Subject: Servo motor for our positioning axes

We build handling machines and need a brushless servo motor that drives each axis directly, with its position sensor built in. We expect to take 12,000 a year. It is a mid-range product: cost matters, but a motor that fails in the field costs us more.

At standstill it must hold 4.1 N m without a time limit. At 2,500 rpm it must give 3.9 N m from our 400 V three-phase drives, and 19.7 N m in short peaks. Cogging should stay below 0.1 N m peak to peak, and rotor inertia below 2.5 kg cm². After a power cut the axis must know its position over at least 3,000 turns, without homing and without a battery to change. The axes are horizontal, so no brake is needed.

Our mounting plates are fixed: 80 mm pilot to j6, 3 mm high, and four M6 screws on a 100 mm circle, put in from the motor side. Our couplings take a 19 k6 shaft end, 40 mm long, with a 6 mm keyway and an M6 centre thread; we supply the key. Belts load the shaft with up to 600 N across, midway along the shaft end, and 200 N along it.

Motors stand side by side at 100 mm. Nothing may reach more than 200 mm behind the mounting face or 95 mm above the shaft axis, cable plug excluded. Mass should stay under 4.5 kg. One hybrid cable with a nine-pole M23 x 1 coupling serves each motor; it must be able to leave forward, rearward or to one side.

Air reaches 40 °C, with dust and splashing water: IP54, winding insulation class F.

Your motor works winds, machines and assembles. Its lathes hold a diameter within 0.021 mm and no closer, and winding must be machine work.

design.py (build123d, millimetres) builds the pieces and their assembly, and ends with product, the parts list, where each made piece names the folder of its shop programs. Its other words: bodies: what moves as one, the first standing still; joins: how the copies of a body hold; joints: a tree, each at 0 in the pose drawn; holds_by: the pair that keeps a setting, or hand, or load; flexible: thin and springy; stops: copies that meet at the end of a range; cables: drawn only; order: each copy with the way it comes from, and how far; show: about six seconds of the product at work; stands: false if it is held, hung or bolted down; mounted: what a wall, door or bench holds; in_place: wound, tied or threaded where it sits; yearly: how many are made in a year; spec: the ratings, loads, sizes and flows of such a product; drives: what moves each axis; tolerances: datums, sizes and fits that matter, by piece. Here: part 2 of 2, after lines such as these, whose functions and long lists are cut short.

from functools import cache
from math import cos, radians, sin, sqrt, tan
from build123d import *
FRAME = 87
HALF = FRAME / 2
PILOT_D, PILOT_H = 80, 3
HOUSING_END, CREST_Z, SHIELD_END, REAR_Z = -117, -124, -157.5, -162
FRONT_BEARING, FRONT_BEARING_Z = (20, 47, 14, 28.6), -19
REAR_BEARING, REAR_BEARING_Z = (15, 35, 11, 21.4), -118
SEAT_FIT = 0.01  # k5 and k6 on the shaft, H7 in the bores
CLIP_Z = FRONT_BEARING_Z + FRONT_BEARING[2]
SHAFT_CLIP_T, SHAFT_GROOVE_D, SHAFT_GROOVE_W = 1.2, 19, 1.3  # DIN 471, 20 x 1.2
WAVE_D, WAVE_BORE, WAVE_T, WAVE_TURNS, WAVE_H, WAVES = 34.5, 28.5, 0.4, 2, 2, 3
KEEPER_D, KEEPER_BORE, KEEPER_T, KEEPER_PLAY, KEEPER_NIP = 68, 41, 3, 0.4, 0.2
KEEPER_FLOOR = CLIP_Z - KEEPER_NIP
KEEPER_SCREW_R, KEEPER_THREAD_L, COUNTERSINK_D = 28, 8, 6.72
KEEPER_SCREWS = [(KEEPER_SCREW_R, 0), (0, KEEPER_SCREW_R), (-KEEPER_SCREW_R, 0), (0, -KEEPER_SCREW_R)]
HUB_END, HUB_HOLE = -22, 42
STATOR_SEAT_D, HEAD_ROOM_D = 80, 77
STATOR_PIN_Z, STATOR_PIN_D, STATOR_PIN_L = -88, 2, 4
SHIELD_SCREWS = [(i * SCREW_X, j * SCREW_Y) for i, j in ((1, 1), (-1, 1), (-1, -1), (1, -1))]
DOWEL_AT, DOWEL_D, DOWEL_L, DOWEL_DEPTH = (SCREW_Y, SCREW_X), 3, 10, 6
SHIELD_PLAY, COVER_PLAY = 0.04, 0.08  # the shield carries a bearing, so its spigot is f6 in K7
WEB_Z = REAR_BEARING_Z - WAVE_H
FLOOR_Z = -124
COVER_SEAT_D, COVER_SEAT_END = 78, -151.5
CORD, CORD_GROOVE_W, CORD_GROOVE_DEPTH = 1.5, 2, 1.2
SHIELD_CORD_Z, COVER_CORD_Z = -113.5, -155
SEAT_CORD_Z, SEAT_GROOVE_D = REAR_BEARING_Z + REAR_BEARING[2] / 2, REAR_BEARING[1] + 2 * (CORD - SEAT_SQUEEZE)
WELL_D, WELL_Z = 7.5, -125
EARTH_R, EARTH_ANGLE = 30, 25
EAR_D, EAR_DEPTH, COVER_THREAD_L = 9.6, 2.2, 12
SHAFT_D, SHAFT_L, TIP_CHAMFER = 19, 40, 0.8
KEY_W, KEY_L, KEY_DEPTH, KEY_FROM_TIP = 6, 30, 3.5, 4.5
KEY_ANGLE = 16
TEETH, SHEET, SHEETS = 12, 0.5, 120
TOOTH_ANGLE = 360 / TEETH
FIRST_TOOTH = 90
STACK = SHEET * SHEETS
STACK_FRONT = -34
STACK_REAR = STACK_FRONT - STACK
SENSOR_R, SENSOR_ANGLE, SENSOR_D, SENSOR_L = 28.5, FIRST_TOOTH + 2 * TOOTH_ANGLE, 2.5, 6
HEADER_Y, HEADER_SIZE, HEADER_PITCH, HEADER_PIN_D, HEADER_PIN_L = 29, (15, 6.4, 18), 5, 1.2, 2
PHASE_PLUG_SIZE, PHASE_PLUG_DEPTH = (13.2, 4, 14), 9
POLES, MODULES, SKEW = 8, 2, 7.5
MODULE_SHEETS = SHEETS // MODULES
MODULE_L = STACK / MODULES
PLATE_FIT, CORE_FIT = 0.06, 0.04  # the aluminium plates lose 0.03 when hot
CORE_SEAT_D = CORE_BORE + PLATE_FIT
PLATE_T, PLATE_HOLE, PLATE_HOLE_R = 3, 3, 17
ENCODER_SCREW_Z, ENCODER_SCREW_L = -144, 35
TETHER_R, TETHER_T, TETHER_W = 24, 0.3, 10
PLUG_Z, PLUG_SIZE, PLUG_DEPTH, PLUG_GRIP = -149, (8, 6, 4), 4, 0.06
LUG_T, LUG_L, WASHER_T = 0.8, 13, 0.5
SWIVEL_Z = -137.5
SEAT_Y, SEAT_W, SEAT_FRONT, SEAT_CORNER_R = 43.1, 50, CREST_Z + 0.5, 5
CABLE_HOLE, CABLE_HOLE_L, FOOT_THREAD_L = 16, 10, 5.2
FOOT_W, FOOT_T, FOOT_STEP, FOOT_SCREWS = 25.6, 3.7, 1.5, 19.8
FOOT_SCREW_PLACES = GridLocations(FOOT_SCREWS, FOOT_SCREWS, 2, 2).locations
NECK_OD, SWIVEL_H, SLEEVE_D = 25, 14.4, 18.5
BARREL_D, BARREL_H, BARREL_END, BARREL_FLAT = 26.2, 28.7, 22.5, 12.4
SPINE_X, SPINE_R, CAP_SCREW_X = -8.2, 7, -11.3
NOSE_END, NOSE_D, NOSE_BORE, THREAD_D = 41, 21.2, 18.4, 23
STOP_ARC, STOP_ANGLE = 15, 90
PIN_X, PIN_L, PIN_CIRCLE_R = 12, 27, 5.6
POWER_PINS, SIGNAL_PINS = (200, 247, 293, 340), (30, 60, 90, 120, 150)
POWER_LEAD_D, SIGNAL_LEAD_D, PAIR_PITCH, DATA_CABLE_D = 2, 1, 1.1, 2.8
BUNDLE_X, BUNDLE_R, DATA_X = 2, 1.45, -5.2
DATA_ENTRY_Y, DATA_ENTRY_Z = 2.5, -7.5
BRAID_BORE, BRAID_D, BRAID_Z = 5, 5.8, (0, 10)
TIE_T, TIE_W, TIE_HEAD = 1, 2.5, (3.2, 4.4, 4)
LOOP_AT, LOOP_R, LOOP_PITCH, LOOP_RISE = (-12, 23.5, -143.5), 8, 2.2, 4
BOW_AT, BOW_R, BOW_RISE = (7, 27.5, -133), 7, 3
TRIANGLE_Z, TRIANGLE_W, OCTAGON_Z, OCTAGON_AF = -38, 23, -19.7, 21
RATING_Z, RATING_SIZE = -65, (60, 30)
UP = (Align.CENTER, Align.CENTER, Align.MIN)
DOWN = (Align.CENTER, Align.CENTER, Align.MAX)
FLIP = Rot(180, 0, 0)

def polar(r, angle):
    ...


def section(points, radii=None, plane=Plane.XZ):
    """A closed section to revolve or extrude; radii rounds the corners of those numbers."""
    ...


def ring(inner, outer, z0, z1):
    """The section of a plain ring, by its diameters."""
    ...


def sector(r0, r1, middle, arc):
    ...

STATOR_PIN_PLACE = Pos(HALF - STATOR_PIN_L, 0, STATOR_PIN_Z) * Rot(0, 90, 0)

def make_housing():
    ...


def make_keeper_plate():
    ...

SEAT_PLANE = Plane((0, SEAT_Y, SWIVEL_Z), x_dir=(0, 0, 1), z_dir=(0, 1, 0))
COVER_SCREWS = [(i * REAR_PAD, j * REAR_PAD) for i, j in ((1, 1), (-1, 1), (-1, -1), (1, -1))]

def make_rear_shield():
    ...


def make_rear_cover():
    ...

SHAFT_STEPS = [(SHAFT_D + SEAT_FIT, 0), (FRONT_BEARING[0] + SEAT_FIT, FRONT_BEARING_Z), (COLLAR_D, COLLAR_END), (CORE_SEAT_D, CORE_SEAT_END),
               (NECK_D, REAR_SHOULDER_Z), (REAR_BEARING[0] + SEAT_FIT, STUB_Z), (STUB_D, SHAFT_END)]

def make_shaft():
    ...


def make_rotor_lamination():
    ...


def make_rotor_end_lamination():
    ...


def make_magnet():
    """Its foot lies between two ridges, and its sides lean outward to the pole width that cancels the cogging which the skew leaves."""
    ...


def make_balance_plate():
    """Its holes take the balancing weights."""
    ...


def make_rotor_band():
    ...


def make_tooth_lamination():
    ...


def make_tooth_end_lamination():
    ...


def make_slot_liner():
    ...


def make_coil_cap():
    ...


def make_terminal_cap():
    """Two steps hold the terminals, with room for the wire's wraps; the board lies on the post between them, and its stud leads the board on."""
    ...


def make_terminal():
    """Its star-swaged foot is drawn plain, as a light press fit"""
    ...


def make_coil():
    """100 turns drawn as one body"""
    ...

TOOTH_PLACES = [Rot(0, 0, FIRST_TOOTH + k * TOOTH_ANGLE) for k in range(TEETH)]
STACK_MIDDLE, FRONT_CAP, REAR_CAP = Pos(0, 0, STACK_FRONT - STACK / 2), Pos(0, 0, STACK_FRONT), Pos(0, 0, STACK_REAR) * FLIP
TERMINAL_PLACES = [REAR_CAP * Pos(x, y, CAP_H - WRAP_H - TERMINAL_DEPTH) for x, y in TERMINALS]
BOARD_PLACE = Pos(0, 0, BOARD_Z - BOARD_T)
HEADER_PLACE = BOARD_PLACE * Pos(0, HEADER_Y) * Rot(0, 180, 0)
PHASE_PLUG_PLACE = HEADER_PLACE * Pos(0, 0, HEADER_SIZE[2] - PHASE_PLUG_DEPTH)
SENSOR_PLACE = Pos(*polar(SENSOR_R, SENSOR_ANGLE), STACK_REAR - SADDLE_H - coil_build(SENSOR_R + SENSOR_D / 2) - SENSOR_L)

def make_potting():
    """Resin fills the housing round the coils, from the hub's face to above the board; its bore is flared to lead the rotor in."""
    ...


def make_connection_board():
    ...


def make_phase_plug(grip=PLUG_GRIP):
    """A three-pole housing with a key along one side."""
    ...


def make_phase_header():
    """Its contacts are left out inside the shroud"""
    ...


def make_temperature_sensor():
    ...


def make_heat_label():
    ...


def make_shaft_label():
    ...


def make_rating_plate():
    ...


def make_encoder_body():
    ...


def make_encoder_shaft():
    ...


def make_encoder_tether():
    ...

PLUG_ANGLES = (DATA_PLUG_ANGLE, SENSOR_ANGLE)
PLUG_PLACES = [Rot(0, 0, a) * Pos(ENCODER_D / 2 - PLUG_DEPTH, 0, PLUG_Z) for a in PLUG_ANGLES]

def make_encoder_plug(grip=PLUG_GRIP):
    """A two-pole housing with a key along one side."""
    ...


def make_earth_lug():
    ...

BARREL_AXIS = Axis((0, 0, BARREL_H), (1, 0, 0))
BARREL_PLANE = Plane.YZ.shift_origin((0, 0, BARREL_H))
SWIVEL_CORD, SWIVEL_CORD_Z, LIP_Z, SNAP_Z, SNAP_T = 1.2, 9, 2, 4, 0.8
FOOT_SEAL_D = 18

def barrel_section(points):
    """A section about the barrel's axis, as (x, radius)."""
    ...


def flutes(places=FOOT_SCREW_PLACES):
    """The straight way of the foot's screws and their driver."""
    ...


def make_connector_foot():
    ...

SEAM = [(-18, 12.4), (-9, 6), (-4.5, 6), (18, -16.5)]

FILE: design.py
def above_seam(lift=0):
    points = [(x, z + lift) for x, z in SEAM] + [(NOSE_END, SEAM[-1][1] + lift), (NOSE_END, BARREL_D), (SEAM[0][0], BARREL_D)]
    with BuildPart() as side:
        extrude(barrel_section(points), amount=BARREL_D, both=True)
    return side.part


@cache
def angled_shell():
    r, top = BARREL_D / 2, BARREL_H + BARREL_FLAT
    with BuildPart() as spine:
        with BuildSketch():
            with BuildLine():
                Polyline((0, r - 0.15), (-4, r - 0.5), (SPINE_X - SPINE_R, SPINE_R - 1), (SPINE_X - SPINE_R, 1 - SPINE_R), (-4, 0.5 - r), (0, 0.15 - r), close=True)
            make_face()
            fillet(vertices().group_by(Axis.X)[0], SPINE_R + 1)
        extrude(amount=top)
        side = [(SPINE_X - SPINE_R - 1, SWIVEL_H + 0.3), (-12, SWIVEL_H + 1), (0, BARREL_H - 3), (0, top), (SPINE_X - SPINE_R - 1, top)]
        extrude(section(side), amount=r, both=True, mode=Mode.INTERSECT)
        with BuildSketch(BARREL_PLANE):
            Circle(r)
            Rectangle(BARREL_D, BARREL_H, align=(Align.CENTER, Align.MAX))
        extrude(amount=-BARREL_D, mode=Mode.INTERSECT)
    with BuildPart() as shell:
        revolve(ring(0, NECK_OD, SWIVEL_H, BARREL_H), Axis.Z)
        add(flutes(), mode=Mode.SUBTRACT)
        revolve(barrel_section([(0, 0), (0, r), (BARREL_END - 0.5, r), (BARREL_END, r - 0.5), (BARREL_END, 0)]), BARREL_AXIS)
        add(spine.part)
        split(bisect_by=Plane.XY.offset(top), keep=Keep.BOTTOM)
        # Spanner pads
        with BuildSketch(Plane.XZ):
            with Locations((12.3, BARREL_H - 0.5)):
                RectangleRounded(6, 9.5, 1.8)
        extrude(amount=r + 0.1, both=True)
        # Sleeve with the groove of its snap ring, and the lug that meets the stop
        revolve(ring(0, SLEEVE_D, LIP_Z + 0.1, SWIVEL_H), Axis.Z)
        revolve(ring(SLEEVE_D - 1, NECK_OD, SNAP_Z, SNAP_Z + SNAP_T), Axis.Z, mode=Mode.SUBTRACT)
        extrude(Pos(0, 0, SWIVEL_H - 2.8) * sector(NECK_OD / 2 + 0.6, SPINE_R - SPINE_X - 0.2, 180, STOP_ARC), amount=4.5)
        # Way for the leads
        revolve(ring(0, CABLE_HOLE, 0, BARREL_H), Axis.Z, mode=Mode.SUBTRACT)
        with Locations((0, 0, BARREL_H)):
            Sphere(NOSE_BORE / 2, mode=Mode.SUBTRACT)
        revolve(barrel_section([(0, 0), (0, NOSE_BORE / 2), (16, NOSE_BORE / 2), (16, NOSE_D / 2), (BARREL_END, NOSE_D / 2), (BARREL_END, 0)]), BARREL_AXIS, mode=Mode.SUBTRACT)
        with Locations((CAP_SCREW_X, 0, top)):
            Cylinder(2.9, 2, align=DOWN, mode=Mode.SUBTRACT)
            Cylinder(2.5 / 2, 10, align=DOWN, mode=Mode.SUBTRACT)
    return shell.part


def make_connector_elbow():
    """Its two front flutes run out at the seam; half a turn brings them over the rear screws."""
    with BuildPart() as elbow:
        add(angled_shell())
        add(above_seam(), mode=Mode.SUBTRACT)
        add(flutes([place for place in FOOT_SCREW_PLACES if place.position.X > 0]), mode=Mode.SUBTRACT)
    return elbow.part


def make_connector_barrel():
    with BuildPart() as rebate:
        add(above_seam(0.5))
        revolve(barrel_section([(-9, 0), (-9, 11.8), (BARREL_END, 11.8), (BARREL_END, 0)]), BARREL_AXIS)
    with BuildPart() as barrel:
        add(angled_shell())
        add(above_seam(), mode=Mode.INTERSECT)
        add(rebate.part, mode=Mode.INTERSECT)
    return barrel.part


def make_swivel_ring():
    with BuildPart() as snap:
        revolve(ring(SLEEVE_D - 0.9, SLEEVE_D + 1, SNAP_Z, SNAP_Z + SNAP_T), Axis.Z, revolution_arc=330)
    return snap.part


def make_connector_screw():
    with BuildPart() as screw:
        Cylinder(2.5, 1.9, align=UP)
        fillet(screw.edges().group_by(Axis.Z)[-1], 0.6)
        Cylinder(2.5 / 2, 7, align=DOWN)
        with BuildSketch(Plane.XY.offset(0.6)):
            RegularPolygon(1, 6, major_radius=False)
        extrude(amount=2, mode=Mode.SUBTRACT)
    return screw.part


def make_connector_nose():
    """Two collars, then M23 x 1, broken by three flats for the quick lock; the thread is drawn as rings"""
    r, crest, root = NOSE_D / 2, THREAD_D / 2, THREAD_D / 2 - 0.6
    collars = [p for x in (24.2, 27.2) for p in ((x, root), (x + 0.2, crest + 0.2), (x + 0.7, crest + 0.2), (x + 0.9, root))]
    thread = [p for x in range(29, 36) for p in ((x, root), (x + 0.35, crest), (x + 0.55, crest), (x + 0.9, root))]
    with BuildPart() as nose:
        revolve(barrel_section([(16, NOSE_BORE / 2), (16, r), (BARREL_END, r), (BARREL_END, root), *collars, *thread, (36.2, r), (NOSE_END - 0.4, r),
                                (NOSE_END, r - 0.4), (NOSE_END, NOSE_BORE / 2 + 0.4), (NOSE_END - 0.4, NOSE_BORE / 2)]), BARREL_AXIS)
        with BuildSketch(BARREL_PLANE.offset(28.5)):
            with PolarLocations(r + 1.05, 3, 30):
                Rectangle(2, NOSE_D / 2)
        extrude(amount=NOSE_END, mode=Mode.SUBTRACT)
    return nose.part


def make_connector_insert():
    with BuildPart() as insert:
        with BuildSketch(BARREL_PLANE.offset(16)):
            Circle(NOSE_BORE / 2)
            for angles, d in ((POWER_PINS, 2), (SIGNAL_PINS, 1)):
                with Locations(*[polar(PIN_CIRCLE_R, a) for a in angles]):
                    Circle(d / 2, mode=Mode.SUBTRACT)
        extrude(amount=14)
        # Key that lets the plug in one way only
        with BuildSketch(BARREL_PLANE.offset(30)):
            with Locations((0, NOSE_BORE / 2 - 0.8)):
                Rectangle(2, 1.4)
        extrude(amount=9)
    return insert.part


def contact(d):
    """A pin along +x with its crimp barrel behind the insert."""
    with BuildPart() as pin:
        revolve(section([(0, 0), (0, d / 2 + 0.5), (16 - PIN_X, d / 2 + 0.5), (16 - PIN_X, d / 2), (PIN_L - d / 2, d / 2), (PIN_L, d / 4), (PIN_L, 0)]), Axis.X)
    return pin.part


def make_power_pin():
    return contact(2)


def make_signal_pin():
    return contact(1)


# ---------------------------------------------------------------- bought: standard parts


def make_lead_sleeve():
    with BuildPart() as braid:
        revolve(ring(BRAID_BORE, BRAID_D, *BRAID_Z), Axis.Z)
    return braid.part


def make_cable_tie():
    with BuildPart() as tie:
        revolve(ring(BRAID_D, BRAID_D + 2 * TIE_T, -TIE_W / 2, TIE_W / 2), Axis.Z)
        with Locations(((BRAID_D + TIE_T) / 2, 0, 0)):
            Box(*TIE_HEAD, align=(Align.MIN, Align.CENTER, Align.CENTER))
    return tie.part


def bearing_ring(sizes, outer):
    """Balls, cage and both rubber seals are one body with the outer ring"""
    bore, outside, width, shoulder = sizes
    with BuildPart() as race:
        revolve(ring(shoulder + 0.6, outside, 0, width) if outer else ring(bore, shoulder, 0, width), Axis.Z)
        chamfer(race.edges().filter_by(GeomType.CIRCLE).group_by(SortBy.RADIUS)[-1 if outer else 0], 0.3)
    return race.part


def circlip(groove_d, width, thickness, ear_d):
    r, ear_r = groove_d / 2, groove_d / 2 + ear_d / 2 + 0.2
    spread = 90 * ear_d / ear_r / 2
    with BuildPart() as clip:
        with BuildSketch():
            Circle(r + width)
            Circle(r, mode=Mode.SUBTRACT)
            add(sector(1, groove_d, 90, 2 * spread), mode=Mode.SUBTRACT)
            with Locations(polar(ear_r, 90 - spread), polar(ear_r, 90 + spread)):
                Circle(ear_d / 2)
                Circle(ear_d / 4, mode=Mode.SUBTRACT)
        extrude(amount=thickness)
    return clip.part


def make_wave_spring():
    """Drawn 0.1 higher at each side than the room that it is pressed into; the nested turns are one body"""
    steps, r, thickness = 8, (WAVE_D + WAVE_BORE) / 4, WAVE_TURNS * WAVE_T
    with BuildPart() as wave:
        for k in range(steps + 1):
            z = WAVE_H / 2 + (WAVE_H - thickness + 0.2) / 2 * cos(radians(360 * k / steps))
            with BuildSketch(Plane.XZ.rotated((0, 0, 360 / WAVES * k / steps))):
                with Locations((r, z)):
                    Rectangle((WAVE_D - WAVE_BORE) / 2, thickness)
        loft()
    with BuildPart() as spring:
        with PolarLocations(0, WAVES):
            add(wave.part)
    return spring.part


def o_ring(bore, cord):
    """It has the diameter that its groove gives it, and its cord stays round"""
    with BuildPart() as seal:
        Torus((bore + cord) / 2, cord / 2)
    return seal.part


def screw(d, length, head_d, head_h, round_r, key):
    """key: across the flats of a hexagon socket; 0 gives a cross recess."""
    with BuildPart() as part:
        Cylinder(head_d / 2, head_h, align=UP)
        fillet(part.edges().group_by(Axis.Z)[-1], round_r)
        Cylinder(d / 2, length, align=DOWN)
        chamfer(part.edges().group_by(Axis.Z)[0], 0.12 * d)
        with BuildSketch(Plane.XY.offset(0.42 * head_h)):
            if key:
                RegularPolygon(key / 2, 6, major_radius=False)
            else:
                Rectangle(d, d / 5)
                Rectangle(d / 5, d)
        extrude(amount=head_h, mode=Mode.SUBTRACT)
    return part.part


def countersunk_screw(d, length, head_d, key):
    with BuildPart() as part:
        revolve(section([(0, 0), (head_d / 2, 0), (d / 2, (d - head_d) / 2), (d / 2, -length), (0, -length)]), Axis.Z)
        chamfer(part.edges().group_by(Axis.Z)[0], 0.1 * d)
        with BuildSketch():
            RegularPolygon(key / 2, 6, major_radius=False)
        extrude(amount=-0.44 * d, mode=Mode.SUBTRACT)
    return part.part


def make_earth_washer():
    """Its teeth are pressed flat"""
    with BuildPart() as washer:
        revolve(ring(4.3, 8, 0, WASHER_T), Axis.Z)
    return washer.part


def dowel(d, length):
    with BuildPart() as pin:
        Cylinder(d / 2, length, align=UP)
        chamfer(pin.edges().filter_by(GeomType.CIRCLE), d / 10)
    return pin.part


# ---------------------------------------------------------------- assembly

MOTOR = Plane((0, 0, HALF), x_dir=(0, 1, 0), z_dir=(1, 0, 0)).location
ROTOR = MOTOR * Rot(0, 0, KEY_ANGLE)
FOOT = MOTOR * SEAT_PLANE.location
MODULE_PLACES = [ROTOR * STACK_MIDDLE * Rot(0, 180 * m, 0) * Rot(0, 0, -SKEW / 2) for m in range(MODULES)]
MAGNET_PLACES = [m * Rot(0, 0, 360 * k / POLES) for m in MODULE_PLACES for k in range(POLES)]
BUNDLE_PLACE = FOOT * Pos(BUNDLE_X, 0, 0)
LUG_PLACE = MOTOR * Rot(0, 0, EARTH_ANGLE) * Pos(EARTH_R, 0, FLOOR_Z) * Rot(0, 0, 105) * FLIP
PIN_PLACES = {a: FOOT * Pos(PIN_X, polar(PIN_CIRCLE_R, a)[0], BARREL_H + polar(PIN_CIRCLE_R, a)[1]) for a in POWER_PINS + SIGNAL_PINS}

if __name__ == "__main__":
    tooth_sheet, tooth_end, rotor_sheet, rotor_end = make_tooth_lamination(), make_tooth_end_lamination(), make_rotor_lamination(), make_rotor_end_lamination()
    cap, terminal_cap, terminal, liner, coil = make_coil_cap(), make_terminal_cap(), make_terminal(), make_slot_liner(), make_coil()
    magnet, plate, keeper_screw = make_magnet(), make_balance_plate(), countersunk_screw(3, 10, COUNTERSINK_D, 2)
    plug, power_pin, signal_pin = make_encoder_plug(), make_power_pin(), make_signal_pin()
    shield_screw, cover_screw = screw(4, 16, 7, 4, 0.4, 3), screw(4, 12, 7.6, 2.2, 1.9, 2.5)
    foot_screw, tether_screw = screw(3, 8, 5.6, 2.4, 1.3, 0), screw(3, 6, 5.6, 2.4, 1.3, 0)
    assembly = Compound(children=[
        MOTOR * make_housing(),  # Housing-1
        MOTOR * make_rear_shield(),  # Rear shield-1
        MOTOR * make_rear_cover(),  # Rear cover-1
        *[MOTOR * t * Pos(0, 0, STACK_REAR + i * SHEET) * tooth_sheet for t in TOOTH_PLACES for i in range(SHEETS - 1)],  # Tooth lamination
        *[MOTOR * t * Pos(0, 0, STACK_FRONT - SHEET) * tooth_end for t in TOOTH_PLACES],  # Tooth end lamination
        *[MOTOR * t * FRONT_CAP * cap for t in TOOTH_PLACES],  # Coil cap
        *[MOTOR * t * REAR_CAP * terminal_cap for t in TOOTH_PLACES],  # Terminal cap
        *[MOTOR * t * place * terminal for t in TOOTH_PLACES for place in TERMINAL_PLACES],  # Terminal
        *[MOTOR * t * STACK_MIDDLE * side * liner for t in TOOTH_PLACES for side in (Pos(), FLIP)],  # Slot liner
        *[MOTOR * t * STACK_MIDDLE * coil for t in TOOTH_PLACES],  # Coil
        MOTOR * SENSOR_PLACE * make_temperature_sensor(),  # Temperature sensor-1
        MOTOR * BOARD_PLACE * make_connection_board(),  # Connection board-1
        MOTOR * HEADER_PLACE * make_phase_header(),  # Phase header-1
        MOTOR * PHASE_PLUG_PLACE * make_phase_plug(),  # Phase plug-1
        MOTOR * STATOR_PIN_PLACE * dowel(STATOR_PIN_D, STATOR_PIN_L),  # Stator pin-1
        MOTOR * make_potting(),  # Potting-1
        ROTOR * make_shaft(),  # Shaft-1
        *[m * Pos(0, 0, i * SHEET) * rotor_sheet for m in MODULE_PLACES for i in range(MODULE_SHEETS - 1)],  # Rotor lamination
        *[m * Pos(0, 0, MODULE_L - SHEET) * rotor_end for m in MODULE_PLACES],  # Rotor end lamination
        *[place * magnet for place in MAGNET_PLACES],  # Magnet
        ROTOR * Pos(0, 0, STACK_FRONT) * plate,  # Balance plate-1
        ROTOR * Pos(0, 0, STACK_REAR - PLATE_T) * plate,  # Balance plate-2
        ROTOR * make_rotor_band(),  # Rotor band-1
        ROTOR * Pos(0, 0, FRONT_BEARING_Z) * bearing_ring(FRONT_BEARING, False),  # Front bearing inner ring-1
        MOTOR * Pos(0, 0, FRONT_BEARING_Z) * bearing_ring(FRONT_BEARING, True),  # Front bearing outer ring-1
        ROTOR * Pos(0, 0, REAR_BEARING_Z) * bearing_ring(REAR_BEARING, False),  # Rear bearing inner ring-1
        MOTOR * Pos(0, 0, REAR_BEARING_Z) * bearing_ring(REAR_BEARING, True),  # Rear bearing outer ring-1
        ROTOR * Pos(0, 0, CLIP_Z) * circlip(SHAFT_GROOVE_D, 2.6, SHAFT_CLIP_T, 4),  # Shaft circlip-1
        MOTOR * Pos(0, 0, CLIP_Z) * make_keeper_plate(),  # Keeper plate-1
        *[MOTOR * Pos(x, y, CLIP_Z + KEEPER_T) * keeper_screw for x, y in KEEPER_SCREWS],  # Keeper screw
        MOTOR * Pos(0, 0, WEB_Z) * make_wave_spring(),  # Wave spring-1
        MOTOR * Pos(*DOWEL_AT, HOUSING_END + DOWEL_DEPTH - DOWEL_L) * dowel(DOWEL_D, DOWEL_L),  # Dowel-1
        MOTOR * Pos(0, 0, SHIELD_CORD_Z) * o_ring(STATOR_SEAT_D - 2.5, CORD),  # Shield O-ring-1
        MOTOR * Pos(0, 0, SEAT_CORD_Z) * o_ring(SEAT_GROOVE_D - 2 * CORD, CORD),  # Seat O-ring-1
        MOTOR * Pos(0, 0, COVER_CORD_Z) * o_ring(COVER_SEAT_D - 2.5, CORD),  # Cover O-ring-1
        *[MOTOR * Pos(x, y, WELL_Z) * FLIP * shield_screw for x, y in SHIELD_SCREWS],  # Shield screw
        *[MOTOR * Pos(x, y, REAR_Z + EAR_DEPTH) * FLIP * cover_screw for x, y in COVER_SCREWS],  # Cover screw
        MOTOR * make_encoder_body(),  # Encoder body-1
        MOTOR * make_encoder_tether(),  # Encoder tether-1
        ROTOR * make_encoder_shaft(),  # Encoder shaft-1
        ROTOR * Pos(0, 0, ENCODER_SCREW_Z) * FLIP * screw(4, ENCODER_SCREW_L, 7, 4, 0.4, 3),  # Encoder screw-1
        *[MOTOR * Pos(x, 0, FLOOR_Z - TETHER_T) * FLIP * tether_screw for x in (TETHER_R, -TETHER_R)],  # Tether screw
        *[MOTOR * place * plug for place in PLUG_PLACES],  # Encoder plug
        LUG_PLACE * make_earth_lug(),  # Earth lug-1
        LUG_PLACE * Pos(0, 0, LUG_T) * make_earth_washer(),  # Earth washer-1
        LUG_PLACE * Pos(0, 0, LUG_T + WASHER_T) * screw(4, 8, 8, 3.1, 1.7, 0),  # Earth screw-1
        FOOT * make_connector_foot(),  # Connector foot-1
        FOOT * Pos(0, 0, CORD_GROOVE_DEPTH / 2) * o_ring(FOOT_SEAL_D, CORD),  # Foot O-ring-1
        FOOT * Pos(0, 0, SWIVEL_CORD_Z) * o_ring(SLEEVE_D - 0.3, SWIVEL_CORD),  # Swivel O-ring-1
        FOOT * make_swivel_ring(),  # Swivel ring-1
        FOOT * make_connector_elbow(),  # Connector elbow-1
        FOOT * make_connector_barrel(),  # Connector barrel-1
        FOOT * Pos(CAP_SCREW_X, 0, BARREL_H + BARREL_FLAT - 2) * make_connector_screw(),  # Connector screw-1
        FOOT * make_connector_nose(),  # Connector nose-1
        FOOT * make_connector_insert(),  # Connector insert-1
        *[PIN_PLACES[a] * power_pin for a in POWER_PINS],  # Power pin
        *[PIN_PLACES[a] * signal_pin for a in SIGNAL_PINS],  # Signal pin
        *[FOOT * Pos(0, 0, FOOT_T) * place * foot_screw for place in FOOT_SCREW_PLACES],  # Foot screw
        BUNDLE_PLACE * make_lead_sleeve(),  # Lead sleeve-1
        BUNDLE_PLACE * Pos(0, 0, BRAID_Z[0] + TIE_W) * Rot(0, 0, 120) * make_cable_tie(),  # Cable tie-1
        Pos(TRIANGLE_Z, 0, FRAME) * make_heat_label(),  # Heat label-1
        Pos(OCTAGON_Z, 0, FRAME) * make_shaft_label(),  # Shaft label-1
        Pos(RATING_Z, HALF, HALF) * Rot(-90, 0, 0) * make_rating_plate(),  # Rating plate-1
    ])


# ---------------------------------------------------------------- product


def copies(name, count, first=1):
    return [f"{name}-{first + k}" for k in range(count)]


def stack(kind, number, sheets):
    """The sheets of one stack, in the order in which they are blanked."""
    return copies(f"{kind} lamination", sheets - 1, number * (sheets - 1) + 1) + [f"{kind} end lamination-{number + 1}"]


def way(body, place, point, direction):
    """A point of a lead, with its direction there."""
    start = (place * Pos(*point)).position
    return [body, list(start), list((place * Pos(*point) * Pos(*direction)).position - start)]


# Where the lead of each power pin lies in the bundle
BUNDLE = dict(zip(POWER_PINS, (-135, -45, 45, 135)))


def into_connector(pin):
    """Up through the sleeve and the swivel, and round the bend to the pin."""
    place = polar(BUNDLE_R, BUNDLE[pin])
    return [*[way("stator", BUNDLE_PLACE, (*place, z), (0, 0, 1)) for z in BRAID_Z], way("connector", PIN_PLACES[pin], (0, 0, 0), (1, 0, 0))]


def slack(centre, r, quarters, rise):
    """A lead that runs to the rear turns by so many quarters, and climbs toward the connector in the last."""
    *level, last = [MOTOR * Pos(*centre) * Rot(0, 90 * k, 0) for k in range(quarters + 1)]
    return [*[way("stator", place, (r, 0, 0), (0, 0, -1)) for place in level], way("stator", last, (r, rise, 0), (0, 0.6, -0.8))]


def phase_lead(pole, pin, finish):
    return {"d": POWER_LEAD_D, "finish": finish, "through": [
        way("stator", MOTOR * PHASE_PLUG_PLACE, (pole * HEADER_PITCH, 0, PHASE_PLUG_SIZE[2]), (0, 0, 1)),
        *slack(LOOP_AT, LOOP_R + (1 - pole) * LOOP_PITCH, 3, LOOP_RISE + pole * LOOP_PITCH), *into_connector(pin)]}


def data_way(side):
    """From the encoder's plug up through the swivel; behind the insert the jacket ends, and its cores and drain wire part."""
    y = side * PAIR_PITCH / 2
    return [way("stator", MOTOR * PLUG_PLACES[0], (PLUG_SIZE[0], -y, 0), (1, 0, 0)), way("stator", FOOT, (DATA_X, DATA_ENTRY_Y + y, DATA_ENTRY_Z), (0, -0.6, 0.8)),
            *[way("stator", FOOT, (DATA_X, y, z), (0, 0, 1)) for z in BRAID_Z],
            way("connector", FOOT, (DATA_X, y, BARREL_H - 6), (0, 0, 1)), way("connector", FOOT, (4, y, BARREL_H + 4), (1, 0, 0))]


def data_wire(points, pin, finish):
    return {"d": SIGNAL_LEAD_D, "finish": finish, "through": [*points, way("connector", PIN_PLACES[pin], (0, 0, 0), (1, 0, 0))]}


def sensor_lead(side, finish):
    beside = MOTOR * Rot(0, 0, SENSOR_ANGLE) * Pos(SENSOR_R, side * PAIR_PITCH / 2, 0)
    return {"d": SIGNAL_LEAD_D, "finish": finish, "through": [
        *[way("stator", beside, (0, 0, z), (0, 0, -1)) for z in (SENSOR_PLACE.position.Z, WEB_Z, PLUG_Z + 7)],
        way("stator", MOTOR * PLUG_PLACES[1], (PLUG_SIZE[0], side, 0), (-1, 0, 0))]}


def fit(at, limits, drawn=0, **more):
    """A round face with the limits of its fit; drawn is how far it is modelled over the nominal size."""
    return {"at": list(at), "size": [round(limit - drawn, 3) for limit in limits], **more}


def put(names, side, travel):
    return {"put": [names] if isinstance(names, str) else names, "from": list(side), "travel": travel}


def stacking(sheets, side):
    """The sheets are stacked in the die as they are blanked, not one by one afterwards"""
    return [put(sheet, side, 2) for sheet in sheets]


def winding(k):
    """One tooth: stacked, capped, lined and wound; the winder wraps both ends of the wire on the terminals."""
    side = [0, *polar(1, FIRST_TOOTH + k * TOOTH_ANGLE + 90)]
    return {"group": f"tooth {k + 1}", "steps": [
        *stacking(TOOTH_STACKS[k], FRONT), put(CAPS[k], FRONT, 5), put(TERMINAL_CAPS[k], REAR, 5), put(TERMINAL_PINS[2 * k:2 * k + 2], REAR, 6),
        put(LINERS[2 * k], side, 12), put(LINERS[2 * k + 1], [-v for v in side], 12), {"put": [COILS[k]], "in_place": "wound"}]}


FRONT, REAR, ABOVE = (1, 0, 0), (-1, 0, 0), (0, 0, 1)
TOOTH_STACKS = [stack("Tooth", k, SHEETS) for k in range(TEETH)]
CORE_STACKS = [stack("Rotor", m, MODULE_SHEETS) for m in range(MODULES)]
CAPS, TERMINAL_CAPS, TERMINAL_PINS = copies("Coil cap", TEETH), copies("Terminal cap", TEETH), copies("Terminal", 2 * TEETH)
LINERS, COILS = copies("Slot liner", 2 * TEETH), copies("Coil", TEETH)
MAGNETS = copies("Magnet", MODULES * POLES)
BARREL_HALF = ["Connector barrel-1", "Connector nose-1", "Connector insert-1", *copies("Power pin", len(POWER_PINS)), *copies("Signal pin", len(SIGNAL_PINS))]
PAINT = "#383a42 paint"  # RAL 7016
CORE_STEEL = "electrical steel M400-50A"
CAP_PLASTIC = "PPS-GF40"  # the caps are part of the winding's class F insulation; the grade is V0 by nature
BOARD_LAMINATE = "FR4"  # a grade rated for 155 C, for class F; ordinary FR4 is good for only 130 C
CONNECTOR = "M23 rotatable angled receptacle, 9 poles, 630 V 30 A"
ENCODER = "multiturn absolute encoder 36 mm, 18 bit, 4096 turns, single cable, 7 to 12 V"
FRONT_BALL_BEARING, REAR_BALL_BEARING = [{"bought": f"ball bearing {size}-2RS C3, sealed with FKM lips and greased for life with polyurea grease, 150 C",
                                          "material": "bearing steel 100Cr6", "finish": "steel"} for size in (6204, 6202)]

# Limits to ISO 286, and those of the cores' punched bore
SHAFT_K6, FRONT_K5, REAR_K6 = (0.002, 0.015), (0.002, 0.011), (0.001, 0.012)
SEAT_H7 = (0, 0.021)  # the band that the lathe holds; H7 would allow 0.025
STATOR_SEAT_K7, KEYWAY_N9, CORE_LIMITS = (-0.021, 0.009), (-0.03, 0), (-0.04, 0.02)
PILOT_J6 = (-0.007, 0.012)  # turned to between -0.007 and 0.014, and polished down where it gauges over 0.012
SPIGOT_F6 = (-0.051, -0.03)  # 0.002 lower than its class allows, since the lathe holds no closer band

product = {
    "name": "Servo motor, 87 mm flange, 4.1 N m",
    "yearly": 12000,
    "pieces": {
        "Housing": {"folder": "housing", "material": "aluminium A356", "finish": PAINT},
        "Rear shield": {"folder": "rear_shield", "material": "aluminium A356", "finish": PAINT},
        "Rear cover": {"folder": "rear_cover", "material": "aluminium A380", "finish": PAINT},
        "Shaft": {"folder": "shaft", "material": "steel C45", "finish": "steel"},
        "Tooth lamination": {"folder": "tooth_lamination", "material": CORE_STEEL, "finish": "steel"},
        "Tooth end lamination": {"folder": "tooth_end_lamination", "material": CORE_STEEL, "finish": "steel"},
        "Rotor lamination": {"folder": "rotor_lamination", "material": CORE_STEEL, "finish": "steel"},
        "Rotor end lamination": {"folder": "rotor_end_lamination", "material": CORE_STEEL, "finish": "steel"},
        "Balance plate": {"folder": "balance_plate", "material": "aluminium 6061-T6", "finish": "aluminium"},
        "Coil cap": {"folder": "coil_cap", "material": CAP_PLASTIC, "finish": "#e6dfc8 plastic"},
        "Terminal cap": {"folder": "terminal_cap", "material": CAP_PLASTIC, "finish": "#e6dfc8 plastic"},
        "Keeper plate": {"folder": "keeper_plate", "material": "structural steel S355", "finish": "zinc steel"},
        "Connection board": {"folder": "connection_board", "material": BOARD_LAMINATE, "finish": "green plastic"},
        "Heat label": {"folder": "heat_label", "material": "PET", "finish": "#e3cf2a plastic"},
        "Shaft label": {"folder": "shaft_label", "material": "PET", "finish": "white plastic"},
        "Rating plate": {"folder": "rating_plate", "material": "PET", "finish": "#c8cacc plastic"},
        "Coil": {"bought": "enamelled copper wire 0.56 mm, class 200, 100 turns, 1.2 ohm", "material": "copper", "finish": "copper", "grams": 35.5},
        "Terminal": {"bought": "solder pin 1 x 8 with a star-swaged foot, tinned", "material": "phosphor bronze", "finish": "tin", "grams": 0.05},
        "Phase header": {"bought": "keyed three-pole board header, 5 mm pitch, 630 V 13 A, 150 C", "material": "PPS-GF40", "finish": "black plastic", "grams": 2.5},
        "Phase plug": {"bought": "keyed three-pole crimp plug, 5 mm pitch, 630 V 13 A, 150 C", "material": "PPS-GF40", "finish": "black plastic", "grams": 1.5},
        "Slot liner": {"bought": "aramid slot insulation 0.25 mm, class F, creased", "material": "aramid paper", "finish": "#efe6cf plastic", "grams": 0.5},
        "Potting": {"bought": "two-part epoxy potting resin, class F", "material": "epoxy", "finish": "#b9894a plastic", "grams": 65},
        "Temperature sensor": {"bought": "silicon temperature sensor KTY84-130, double sleeved for 4 kV", "finish": "black plastic", "grams": 0.05},
        "Magnet": {"bought": "NdFeB magnet N42SH, loaf 15.2 x 4 x 30, 14 wide at its foot", "material": "NdFeB", "finish": "nickel", "grams": 11.8},
        "Rotor band": {"bought": "resin-impregnated glass banding tape 0.25 mm", "material": "glass fibre", "finish": "#cfd3b4 plastic", "grams": 4.3},
        "Front bearing inner ring": {**FRONT_BALL_BEARING, "grams": 30},
        "Front bearing outer ring": {**FRONT_BALL_BEARING, "grams": 76},
        "Rear bearing inner ring": {**REAR_BALL_BEARING, "grams": 13},
        "Rear bearing outer ring": {**REAR_BALL_BEARING, "grams": 32},
        "Shaft circlip": {"bought": "circlip DIN 471 20 x 1.2", "material": "spring steel", "finish": "blackened steel", "flexible": True},
        "Keeper screw": {"bought": "ISO10642 M3x10"},
        "Wave spring": {"bought": "nested wave spring 34.5 x 28.5, two turns of 0.4, 4.4 free, 150 N at 2", "material": "spring steel", "finish": "steel", "flexible": True},

        "Dowel": {"bought": "ISO2338 3x10"},
        "Stator pin": {"bought": "ISO2338 2x4"},
        "Shield O-ring": {"bought": "ORING 77x1.5", "material": "rubber FKM"},
        "Seat O-ring": {"bought": "ORING 35x1.5", "material": "rubber FKM"},
        "Cover O-ring": {"bought": "ORING 75x1.5", "material": "rubber FKM"},
        "Shield screw": {"bought": "ISO4762 M4x16"},
        "Cover screw": {"bought": "ISO7380 M4x12", "finish": "blackened steel"},
        "Encoder body": {"bought": ENCODER, "material": "aluminium", "finish": "aluminium", "grams": 57},
        "Encoder tether": {"bought": ENCODER, "material": "stainless spring steel 301", "finish": "stainless steel", "grams": 2},
        "Encoder shaft": {"bought": ENCODER, "material": "stainless steel 303", "finish": "stainless steel", "grams": 11},
        "Encoder screw": {"bought": "ISO4762 M4x35"},
        "Tether screw": {"bought": "ISO7045 M3x6"},
        "Encoder plug": {"bought": "keyed two-pole crimp plug, 2 mm pitch, 125 C", "material": "PA6-GF30 V0", "finish": "white plastic", "grams": 0.3},
        "Earth lug": {"bought": "ring terminal M4 for 1 mm2, tinned", "material": "copper", "finish": "tin", "grams": 0.8},
        "Earth washer": {"bought": "serrated lock washer DIN 6798 A 4.3", "material": "spring steel", "finish": "zinc steel"},
        "Earth screw": {"bought": "ISO7045 M4x8"},
        "Lead sleeve": {"bought": "silicone-coated glass sleeving 5 mm, 4 kV, 180 C", "material": "silicone", "finish": "#e9e4d4 plastic", "grams": 0.1, "flexible": True},
        "Cable tie": {"bought": "cable tie 2.5 mm, heat stabilised", "material": "PA6", "finish": "black plastic", "grams": 0.13, "flexible": True},
        "Connector foot": {"bought": CONNECTOR, "material": "zinc", "finish": PAINT, "grams": 20},
        "Foot O-ring": {"bought": "ORING 18x1.5", "material": "rubber FKM"},
        "Swivel O-ring": {"bought": CONNECTOR, "material": "rubber FKM", "finish": "black rubber", "grams": 0.1},
        "Swivel ring": {"bought": CONNECTOR, "material": "stainless spring steel 301", "finish": "stainless steel", "grams": 0.3, "flexible": True},
        "Connector elbow": {"bought": CONNECTOR, "material": "zinc", "finish": PAINT, "grams": 36},
        "Connector barrel": {"bought": CONNECTOR, "material": "zinc", "finish": PAINT, "grams": 34},
        "Connector screw": {"bought": CONNECTOR, "material": "steel", "finish": PAINT, "grams": 0.5},
        "Connector nose": {"bought": CONNECTOR, "material": "brass", "finish": "nickel", "grams": 22,
                           "threads": [{"male": True, "d": THREAD_D, "pitch": 1, "from": [29, 0, BARREL_H], "to": [36, 0, BARREL_H]}]},
        "Connector insert": {"bought": CONNECTOR, "material": "PA6-GF30 V0", "finish": "black plastic", "grams": 4.5},
        "Power pin": {"bought": CONNECTOR, "material": "brass", "finish": "gold", "grams": 0.8},
        "Signal pin": {"bought": CONNECTOR, "material": "brass", "finish": "gold", "grams": 0.25},
        "Foot screw": {"bought": "ISO7045 M3x8", "finish": "blackened steel"},
    },
    "bodies": {
        "stator": ["Housing-1"],
        "rotor": ["Shaft-1", *CORE_STACKS[0], *CORE_STACKS[1], *MAGNETS, *copies("Balance plate", 2), "Rotor band-1", "Front bearing inner ring-1",
                  "Rear bearing inner ring-1", "Shaft circlip-1", "Encoder shaft-1", "Encoder screw-1"],
        "connector": ["Connector elbow-1", "Connector screw-1", *BARREL_HALF],
    },
    # All screws but the earth screw go in with thread locker, which is not listed here
    "joins": [
        # Interlocks hold the sheets of each stack together
        *[[a, b, "press"] for sheets in TOOTH_STACKS + CORE_STACKS for a, b in zip(sheets, sheets[1:])],
        *[[TOOTH_STACKS[k - 1][i], TOOTH_STACKS[k][i], "weld"] for k in range(TEETH) for i in (10, SHEETS // 2, SHEETS - 10)],
        *[[coil, cap, "tie"] for coil, cap in zip(2 * COILS, CAPS + TERMINAL_CAPS)],
        *[[pin, TERMINAL_CAPS[k // 2], "press"] for k, pin in enumerate(TERMINAL_PINS)],
        *[[pin, other, "solder"] for k, pin in enumerate(TERMINAL_PINS) for other in (COILS[k // 2], "Connection board-1")],
        ["Phase header-1", "Connection board-1", "solder"],
        *[["Potting-1", other, "glue"] for other in ("Housing-1", "Temperature sensor-1", "Connection board-1", *COILS, *CAPS, *TERMINAL_CAPS, *LINERS,
                                                     *[s[0] for s in TOOTH_STACKS])],
        *[[sheet, "Shaft-1", "press"] for sheets in CORE_STACKS for sheet in sheets],
        *[[other, "Shaft-1", "press"] for other in (*copies("Balance plate", 2), "Front bearing inner ring-1", "Rear bearing inner ring-1")],
        *[[magnet, CORE_STACKS[k // POLES][MODULE_SHEETS // 2], "glue"] for k, magnet in enumerate(MAGNETS)],
        *[["Rotor band-1", other, "glue"] for other in (*MAGNETS, *copies("Balance plate", 2))],
        ["Cable tie-1", "Lead sleeve-1", "tie"],
        *[[pin, "Housing-1", "press"] for pin in ("Dowel-1", "Stator pin-1")],
        # The O-ring grips by friction only, and the outer ring still slides under the wave spring
        ["Seat O-ring-1", "Rear bearing outer ring-1", "press"],
        *[[plug, "Encoder body-1", "press"] for plug in copies("Encoder plug", 2)],
        ["Phase plug-1", "Phase header-1", "press"],
        *[[film, "Housing-1", "glue"] for film in ("Heat label-1", "Shaft label-1", "Rating plate-1")],
    ],
    "joints": [
        {"name": "shaft", "type": "hinge", "on": "stator", "moves": "rotor", "at": [0, 0, HALF], "axis": [1, 0, 0]},
        {"name": "swivel", "type": "hinge", "on": "stator", "moves": "connector", "at": [SWIVEL_Z, 0, HALF + SEAT_Y + SWIVEL_H], "axis": [0, 0, 1],
         "range": [STOP_ANGLE + STOP_ARC - 180, STOP_ANGLE - STOP_ARC + 180], "holds_by": ["Swivel O-ring-1", "Connector elbow-1"]},
    ],
    "stops": [{"joint": "swivel", "at": end, "between": ["Connector elbow-1", "Connector foot-1"]}
              for end in (STOP_ANGLE + STOP_ARC - 180, STOP_ANGLE - STOP_ARC + 180)],
    # 400 turns a phase and 0.65 mWb a pole give 1.91 N m/A; 2,500 rpm at 400 V
    "drives": [{"joint": "shaft", "by": ["Coil-1", "Magnet-1"], "rated": 3.9, "peak": 19.7, "speed": 15000, "brake": False}],
    # Power: 400 V three-phase from the drive in its cabinet, 2.15 A lasting and 11.8 A peak; 2 mm pins, three leads of 1 mm2, phase plug and header, connection board,
    # terminals, coils.
    # Earth: the fourth 2 mm pin, which is bonded to the connector's shell, a lead of 1 mm2, ring lug and lock washer on bare metal of the rear shield;
    # housing and cover are screwed to the shield on bare joint faces.
    # Encoder: 7 to 12 V, 0.15 A from the drive, with its data on the same pair; two 1 mm pins, a twisted pair of 0.15 mm2, first plug.
    # The pair has a braided screen, which the drive earths through a third 1 mm pin, and an FEP jacket for 600 V; it lies outside the sleeve of the phases.
    # Temperature sensor: fed and read by the encoder, 2 mA; its own pair, second plug.
    # No brake and no fan. Fuses, current limit, the trip on winding temperature, stop button and safe torque off belong to the drive.
    "cables": [
        phase_lead(-1, POWER_PINS[2], "black plastic"),
        phase_lead(0, POWER_PINS[1], "brown plastic"),
        phase_lead(1, POWER_PINS[0], "grey plastic"),
        {"d": POWER_LEAD_D, "finish": "#7fb52c plastic", "through": [
            way("stator", LUG_PLACE, (LUG_L, 0, 1.8), (1, 0, 0)), *slack(BOW_AT, BOW_R, 1, BOW_RISE), *into_connector(POWER_PINS[3])]},
        {"d": DATA_CABLE_D, "finish": "#3f8f5a plastic", "through": data_way(0)},
        data_wire(data_way(1), SIGNAL_PINS[1], "white plastic"),
        data_wire(data_way(-1), SIGNAL_PINS[3], "blue plastic"),
        data_wire(data_way(0)[-1:], SIGNAL_PINS[2], "tin"),
        sensor_lead(-1, "red plastic"),
        sensor_lead(1, "blue plastic"),
    ],
    "order": [
        {"put": ["Housing-1"]},
        put("Stator pin-1", (0, 1, 0), 6),
        {"group": "wound stator", "steps": [
            *[step for k in range(TEETH) for step in (winding(k), put(f"@tooth {k + 1}", REAR, 90))],
            {"group": "board", "steps": [{"put": ["Connection board-1"]}, put("Phase header-1", REAR, 5)]},
            put("@board", REAR, 10), put("Temperature sensor-1", REAR, 10)]},
        # The housing is heated to 160 C for this, and the pin runs in a tooth's notch all the way down
        put("@wound stator", REAR, 100),
        # Flange down and under vacuum, round a mandrel that is centred in the hub's hole and seals on its turned face
        {"put": ["Potting-1"], "in_place": "poured"},
        put(["Front bearing inner ring-1", "Front bearing outer ring-1"], FRONT, 25),
        put("Keeper plate-1", FRONT, 10),
        put(copies("Keeper screw", 4), FRONT, 18),
        {"group": "rotor", "steps": [
            {"put": ["Shaft-1"]}, put("Balance plate-1", REAR, 95),
            *[step for m, (sheets, side) in enumerate(zip(CORE_STACKS, (FRONT, REAR)))
              for step in ({"group": f"core {m + 1}", "steps": stacking(sheets, side)}, put(f"@core {m + 1}", REAR, 95))],
            put("Balance plate-2", REAR, 35),
            *[put(magnet, place.x_axis.direction, 10) for magnet, place in zip(MAGNETS, MAGNET_PLACES)],
            {"put": ["Rotor band-1"], "in_place": "wound"},
            put(["Rear bearing inner ring-1", "Rear bearing outer ring-1"], REAR, 20)]},
        # The rotor is held between the press's centres, at its two centre threads; the lower centre reaches up through the front bearing and leads it in
        # before the magnets meet the teeth, and a tube backs the inner ring while the journal is pressed home
        put("@rotor", REAR, 160),
        put("Shaft circlip-1", FRONT, 48),
        put("Dowel-1", REAR, 10),
        {"group": "shield", "steps": [{"put": ["Rear shield-1"]}, put("Shield O-ring-1", FRONT, 12), put("Wave spring-1", FRONT, 18),
                                      put("Seat O-ring-1", FRONT, 10)]},
        put("@shield", REAR, 25),
        put(copies("Shield screw", 4), REAR, 50),
        # The connector is sold as two halves that its cap screw closes, and the lower one goes on first
        put("Foot O-ring-1", ABOVE, 5),
        put(["Connector foot-1", "Swivel O-ring-1", "Swivel ring-1", "Connector elbow-1"], ABOVE, 10),
        # The driver passes down the elbow's front flutes; the rear screws are laid in under the spine, and driven with the elbow swivelled by half a turn
        put(copies("Foot screw", 2, 3), ABOVE, 45),
        *[{"put": [screw], "path": [[0, 0, 9], [-10, 10 * side, 0]]} for screw, side in zip(copies("Foot screw", 2), (-1, 1))],
        # The upper half comes with its harness, crimped, sleeved and tied on the bench; plugs and lug go down through the neck
        put("Lead sleeve-1", ABOVE, 45), {"put": ["Cable tie-1"], "in_place": "tied"},
        put(BARREL_HALF, ABOVE, 30),
        put("Connector screw-1", ABOVE, 12),
        put("Phase plug-1", REAR, 12),
        put("Earth lug-1", REAR, 40), put("Earth washer-1", REAR, 40), put("Earth screw-1", REAR, 45),
        put(["Encoder body-1", "Encoder tether-1", "Encoder shaft-1"], REAR, 45),
        put("Encoder screw-1", REAR, 55),
        put(copies("Tether screw", 2), REAR, 45),
        *[put(f"Encoder plug-{k + 1}", [0, *polar(1, a)], 6) for k, a in enumerate(PLUG_ANGLES)],
        {"group": "cover", "steps": [{"put": ["Rear cover-1"]}, put("Cover O-ring-1", FRONT, 8)]},
        put("@cover", REAR, 10),
        put(copies("Cover screw", 4), REAR, 15),
        put("Heat label-1", ABOVE, 5), put("Shaft label-1", ABOVE, 5), put("Rating plate-1", (0, 1, 0), 5),
    ],
    "show": [
        {"move": {"swivel": 180}, "seconds": 1}, {"move": {"swivel": 0}, "seconds": 1},
        {"move": {"shaft": 90}, "seconds": 0.6}, {"move": {"shaft": 180}, "seconds": 0.6}, {"move": {"shaft": -180}, "seconds": 1},
        {"move": {"shaft": 1080}, "seconds": 2.5, "steady": True},
    ],
    "tolerances": {
        "Shaft": {"features": [
            fit((0, -SHAFT_STEPS[0][0] / 2, SHAFT_L / 2), SHAFT_K6, SEAT_FIT, position=0.02),
            fit((0, SHAFT_STEPS[1][0] / 2, (FRONT_BEARING_Z + CLIP_Z) / 2), FRONT_K5, SEAT_FIT),
            fit((0, SHAFT_STEPS[5][0] / 2, SEAT_CORD_Z), REAR_K6, SEAT_FIT),
            fit((0, (SHAFT_D - KEY_DEPTH) / 2, SHAFT_L - KEY_FROM_TIP), KEYWAY_N9)]},
        # The two faces set the nip of the keeper plate
        "Housing": {"features": [
            fit((PILOT_D / 2, 0, PILOT_H / 2), PILOT_J6, position=0.03),
            fit((0, STATOR_SEAT_D / 2, STACK_FRONT - STACK / 2), STATOR_SEAT_K7),
            fit(((FRONT_BEARING[1] + SEAT_FIT) / 2, 0, (FRONT_BEARING_Z + CLIP_Z) / 2), SEAT_H7, SEAT_FIT),
            {"at": [*polar(KEEPER_SCREW_R, 45), KEEPER_FLOOR], "place": 0.03}, {"at": [(FRONT_BEARING[1] + HUB_HOLE) / 4, 0, FRONT_BEARING_Z], "place": 0.03}]},
        "Rear shield": {"features": [
            *[fit(((STATOR_SEAT_D - SHIELD_PLAY) / 2, 0, SHIELD_CORD_Z + side * CORD_GROOVE_W), SPIGOT_F6, -SHIELD_PLAY) for side in (-1, 1)],
            *[fit(((REAR_BEARING[1] + SEAT_FIT) / 2, 0, SEAT_CORD_Z + side * CORD_GROOVE_W), SEAT_H7, SEAT_FIT) for side in (-1, 1)]]},
        **{sheet: {"features": [fit((0, (CORE_FIT - CORE_SEAT_D) / 2, SHEET / 2), CORE_LIMITS)]} for sheet in ("Rotor lamination", "Rotor end lamination")},
    },
    "stands": False,
    "mounted": ["Housing-1"],
    "spec": {
        "size": [SHAFT_L - REAR_Z, FRAME, HALF + SEAT_Y + BARREL_H + BARREL_FLAT], "grams": 3800, "volts": 400, "watts": 1020, "ip": 54,
        "mates": [["Housing-1", "PCD 100"], ["Shaft-1", "M6"], ["Connector nose-1", "M23x1"]],
        "loads": [{"joint": "shaft", "newton_metres": 19.7}, {"on": "Shaft-1", "newtons": 600, "way": [0, 0, -1], "at": [SHAFT_L / 2, 0, HALF]}],
    },
}
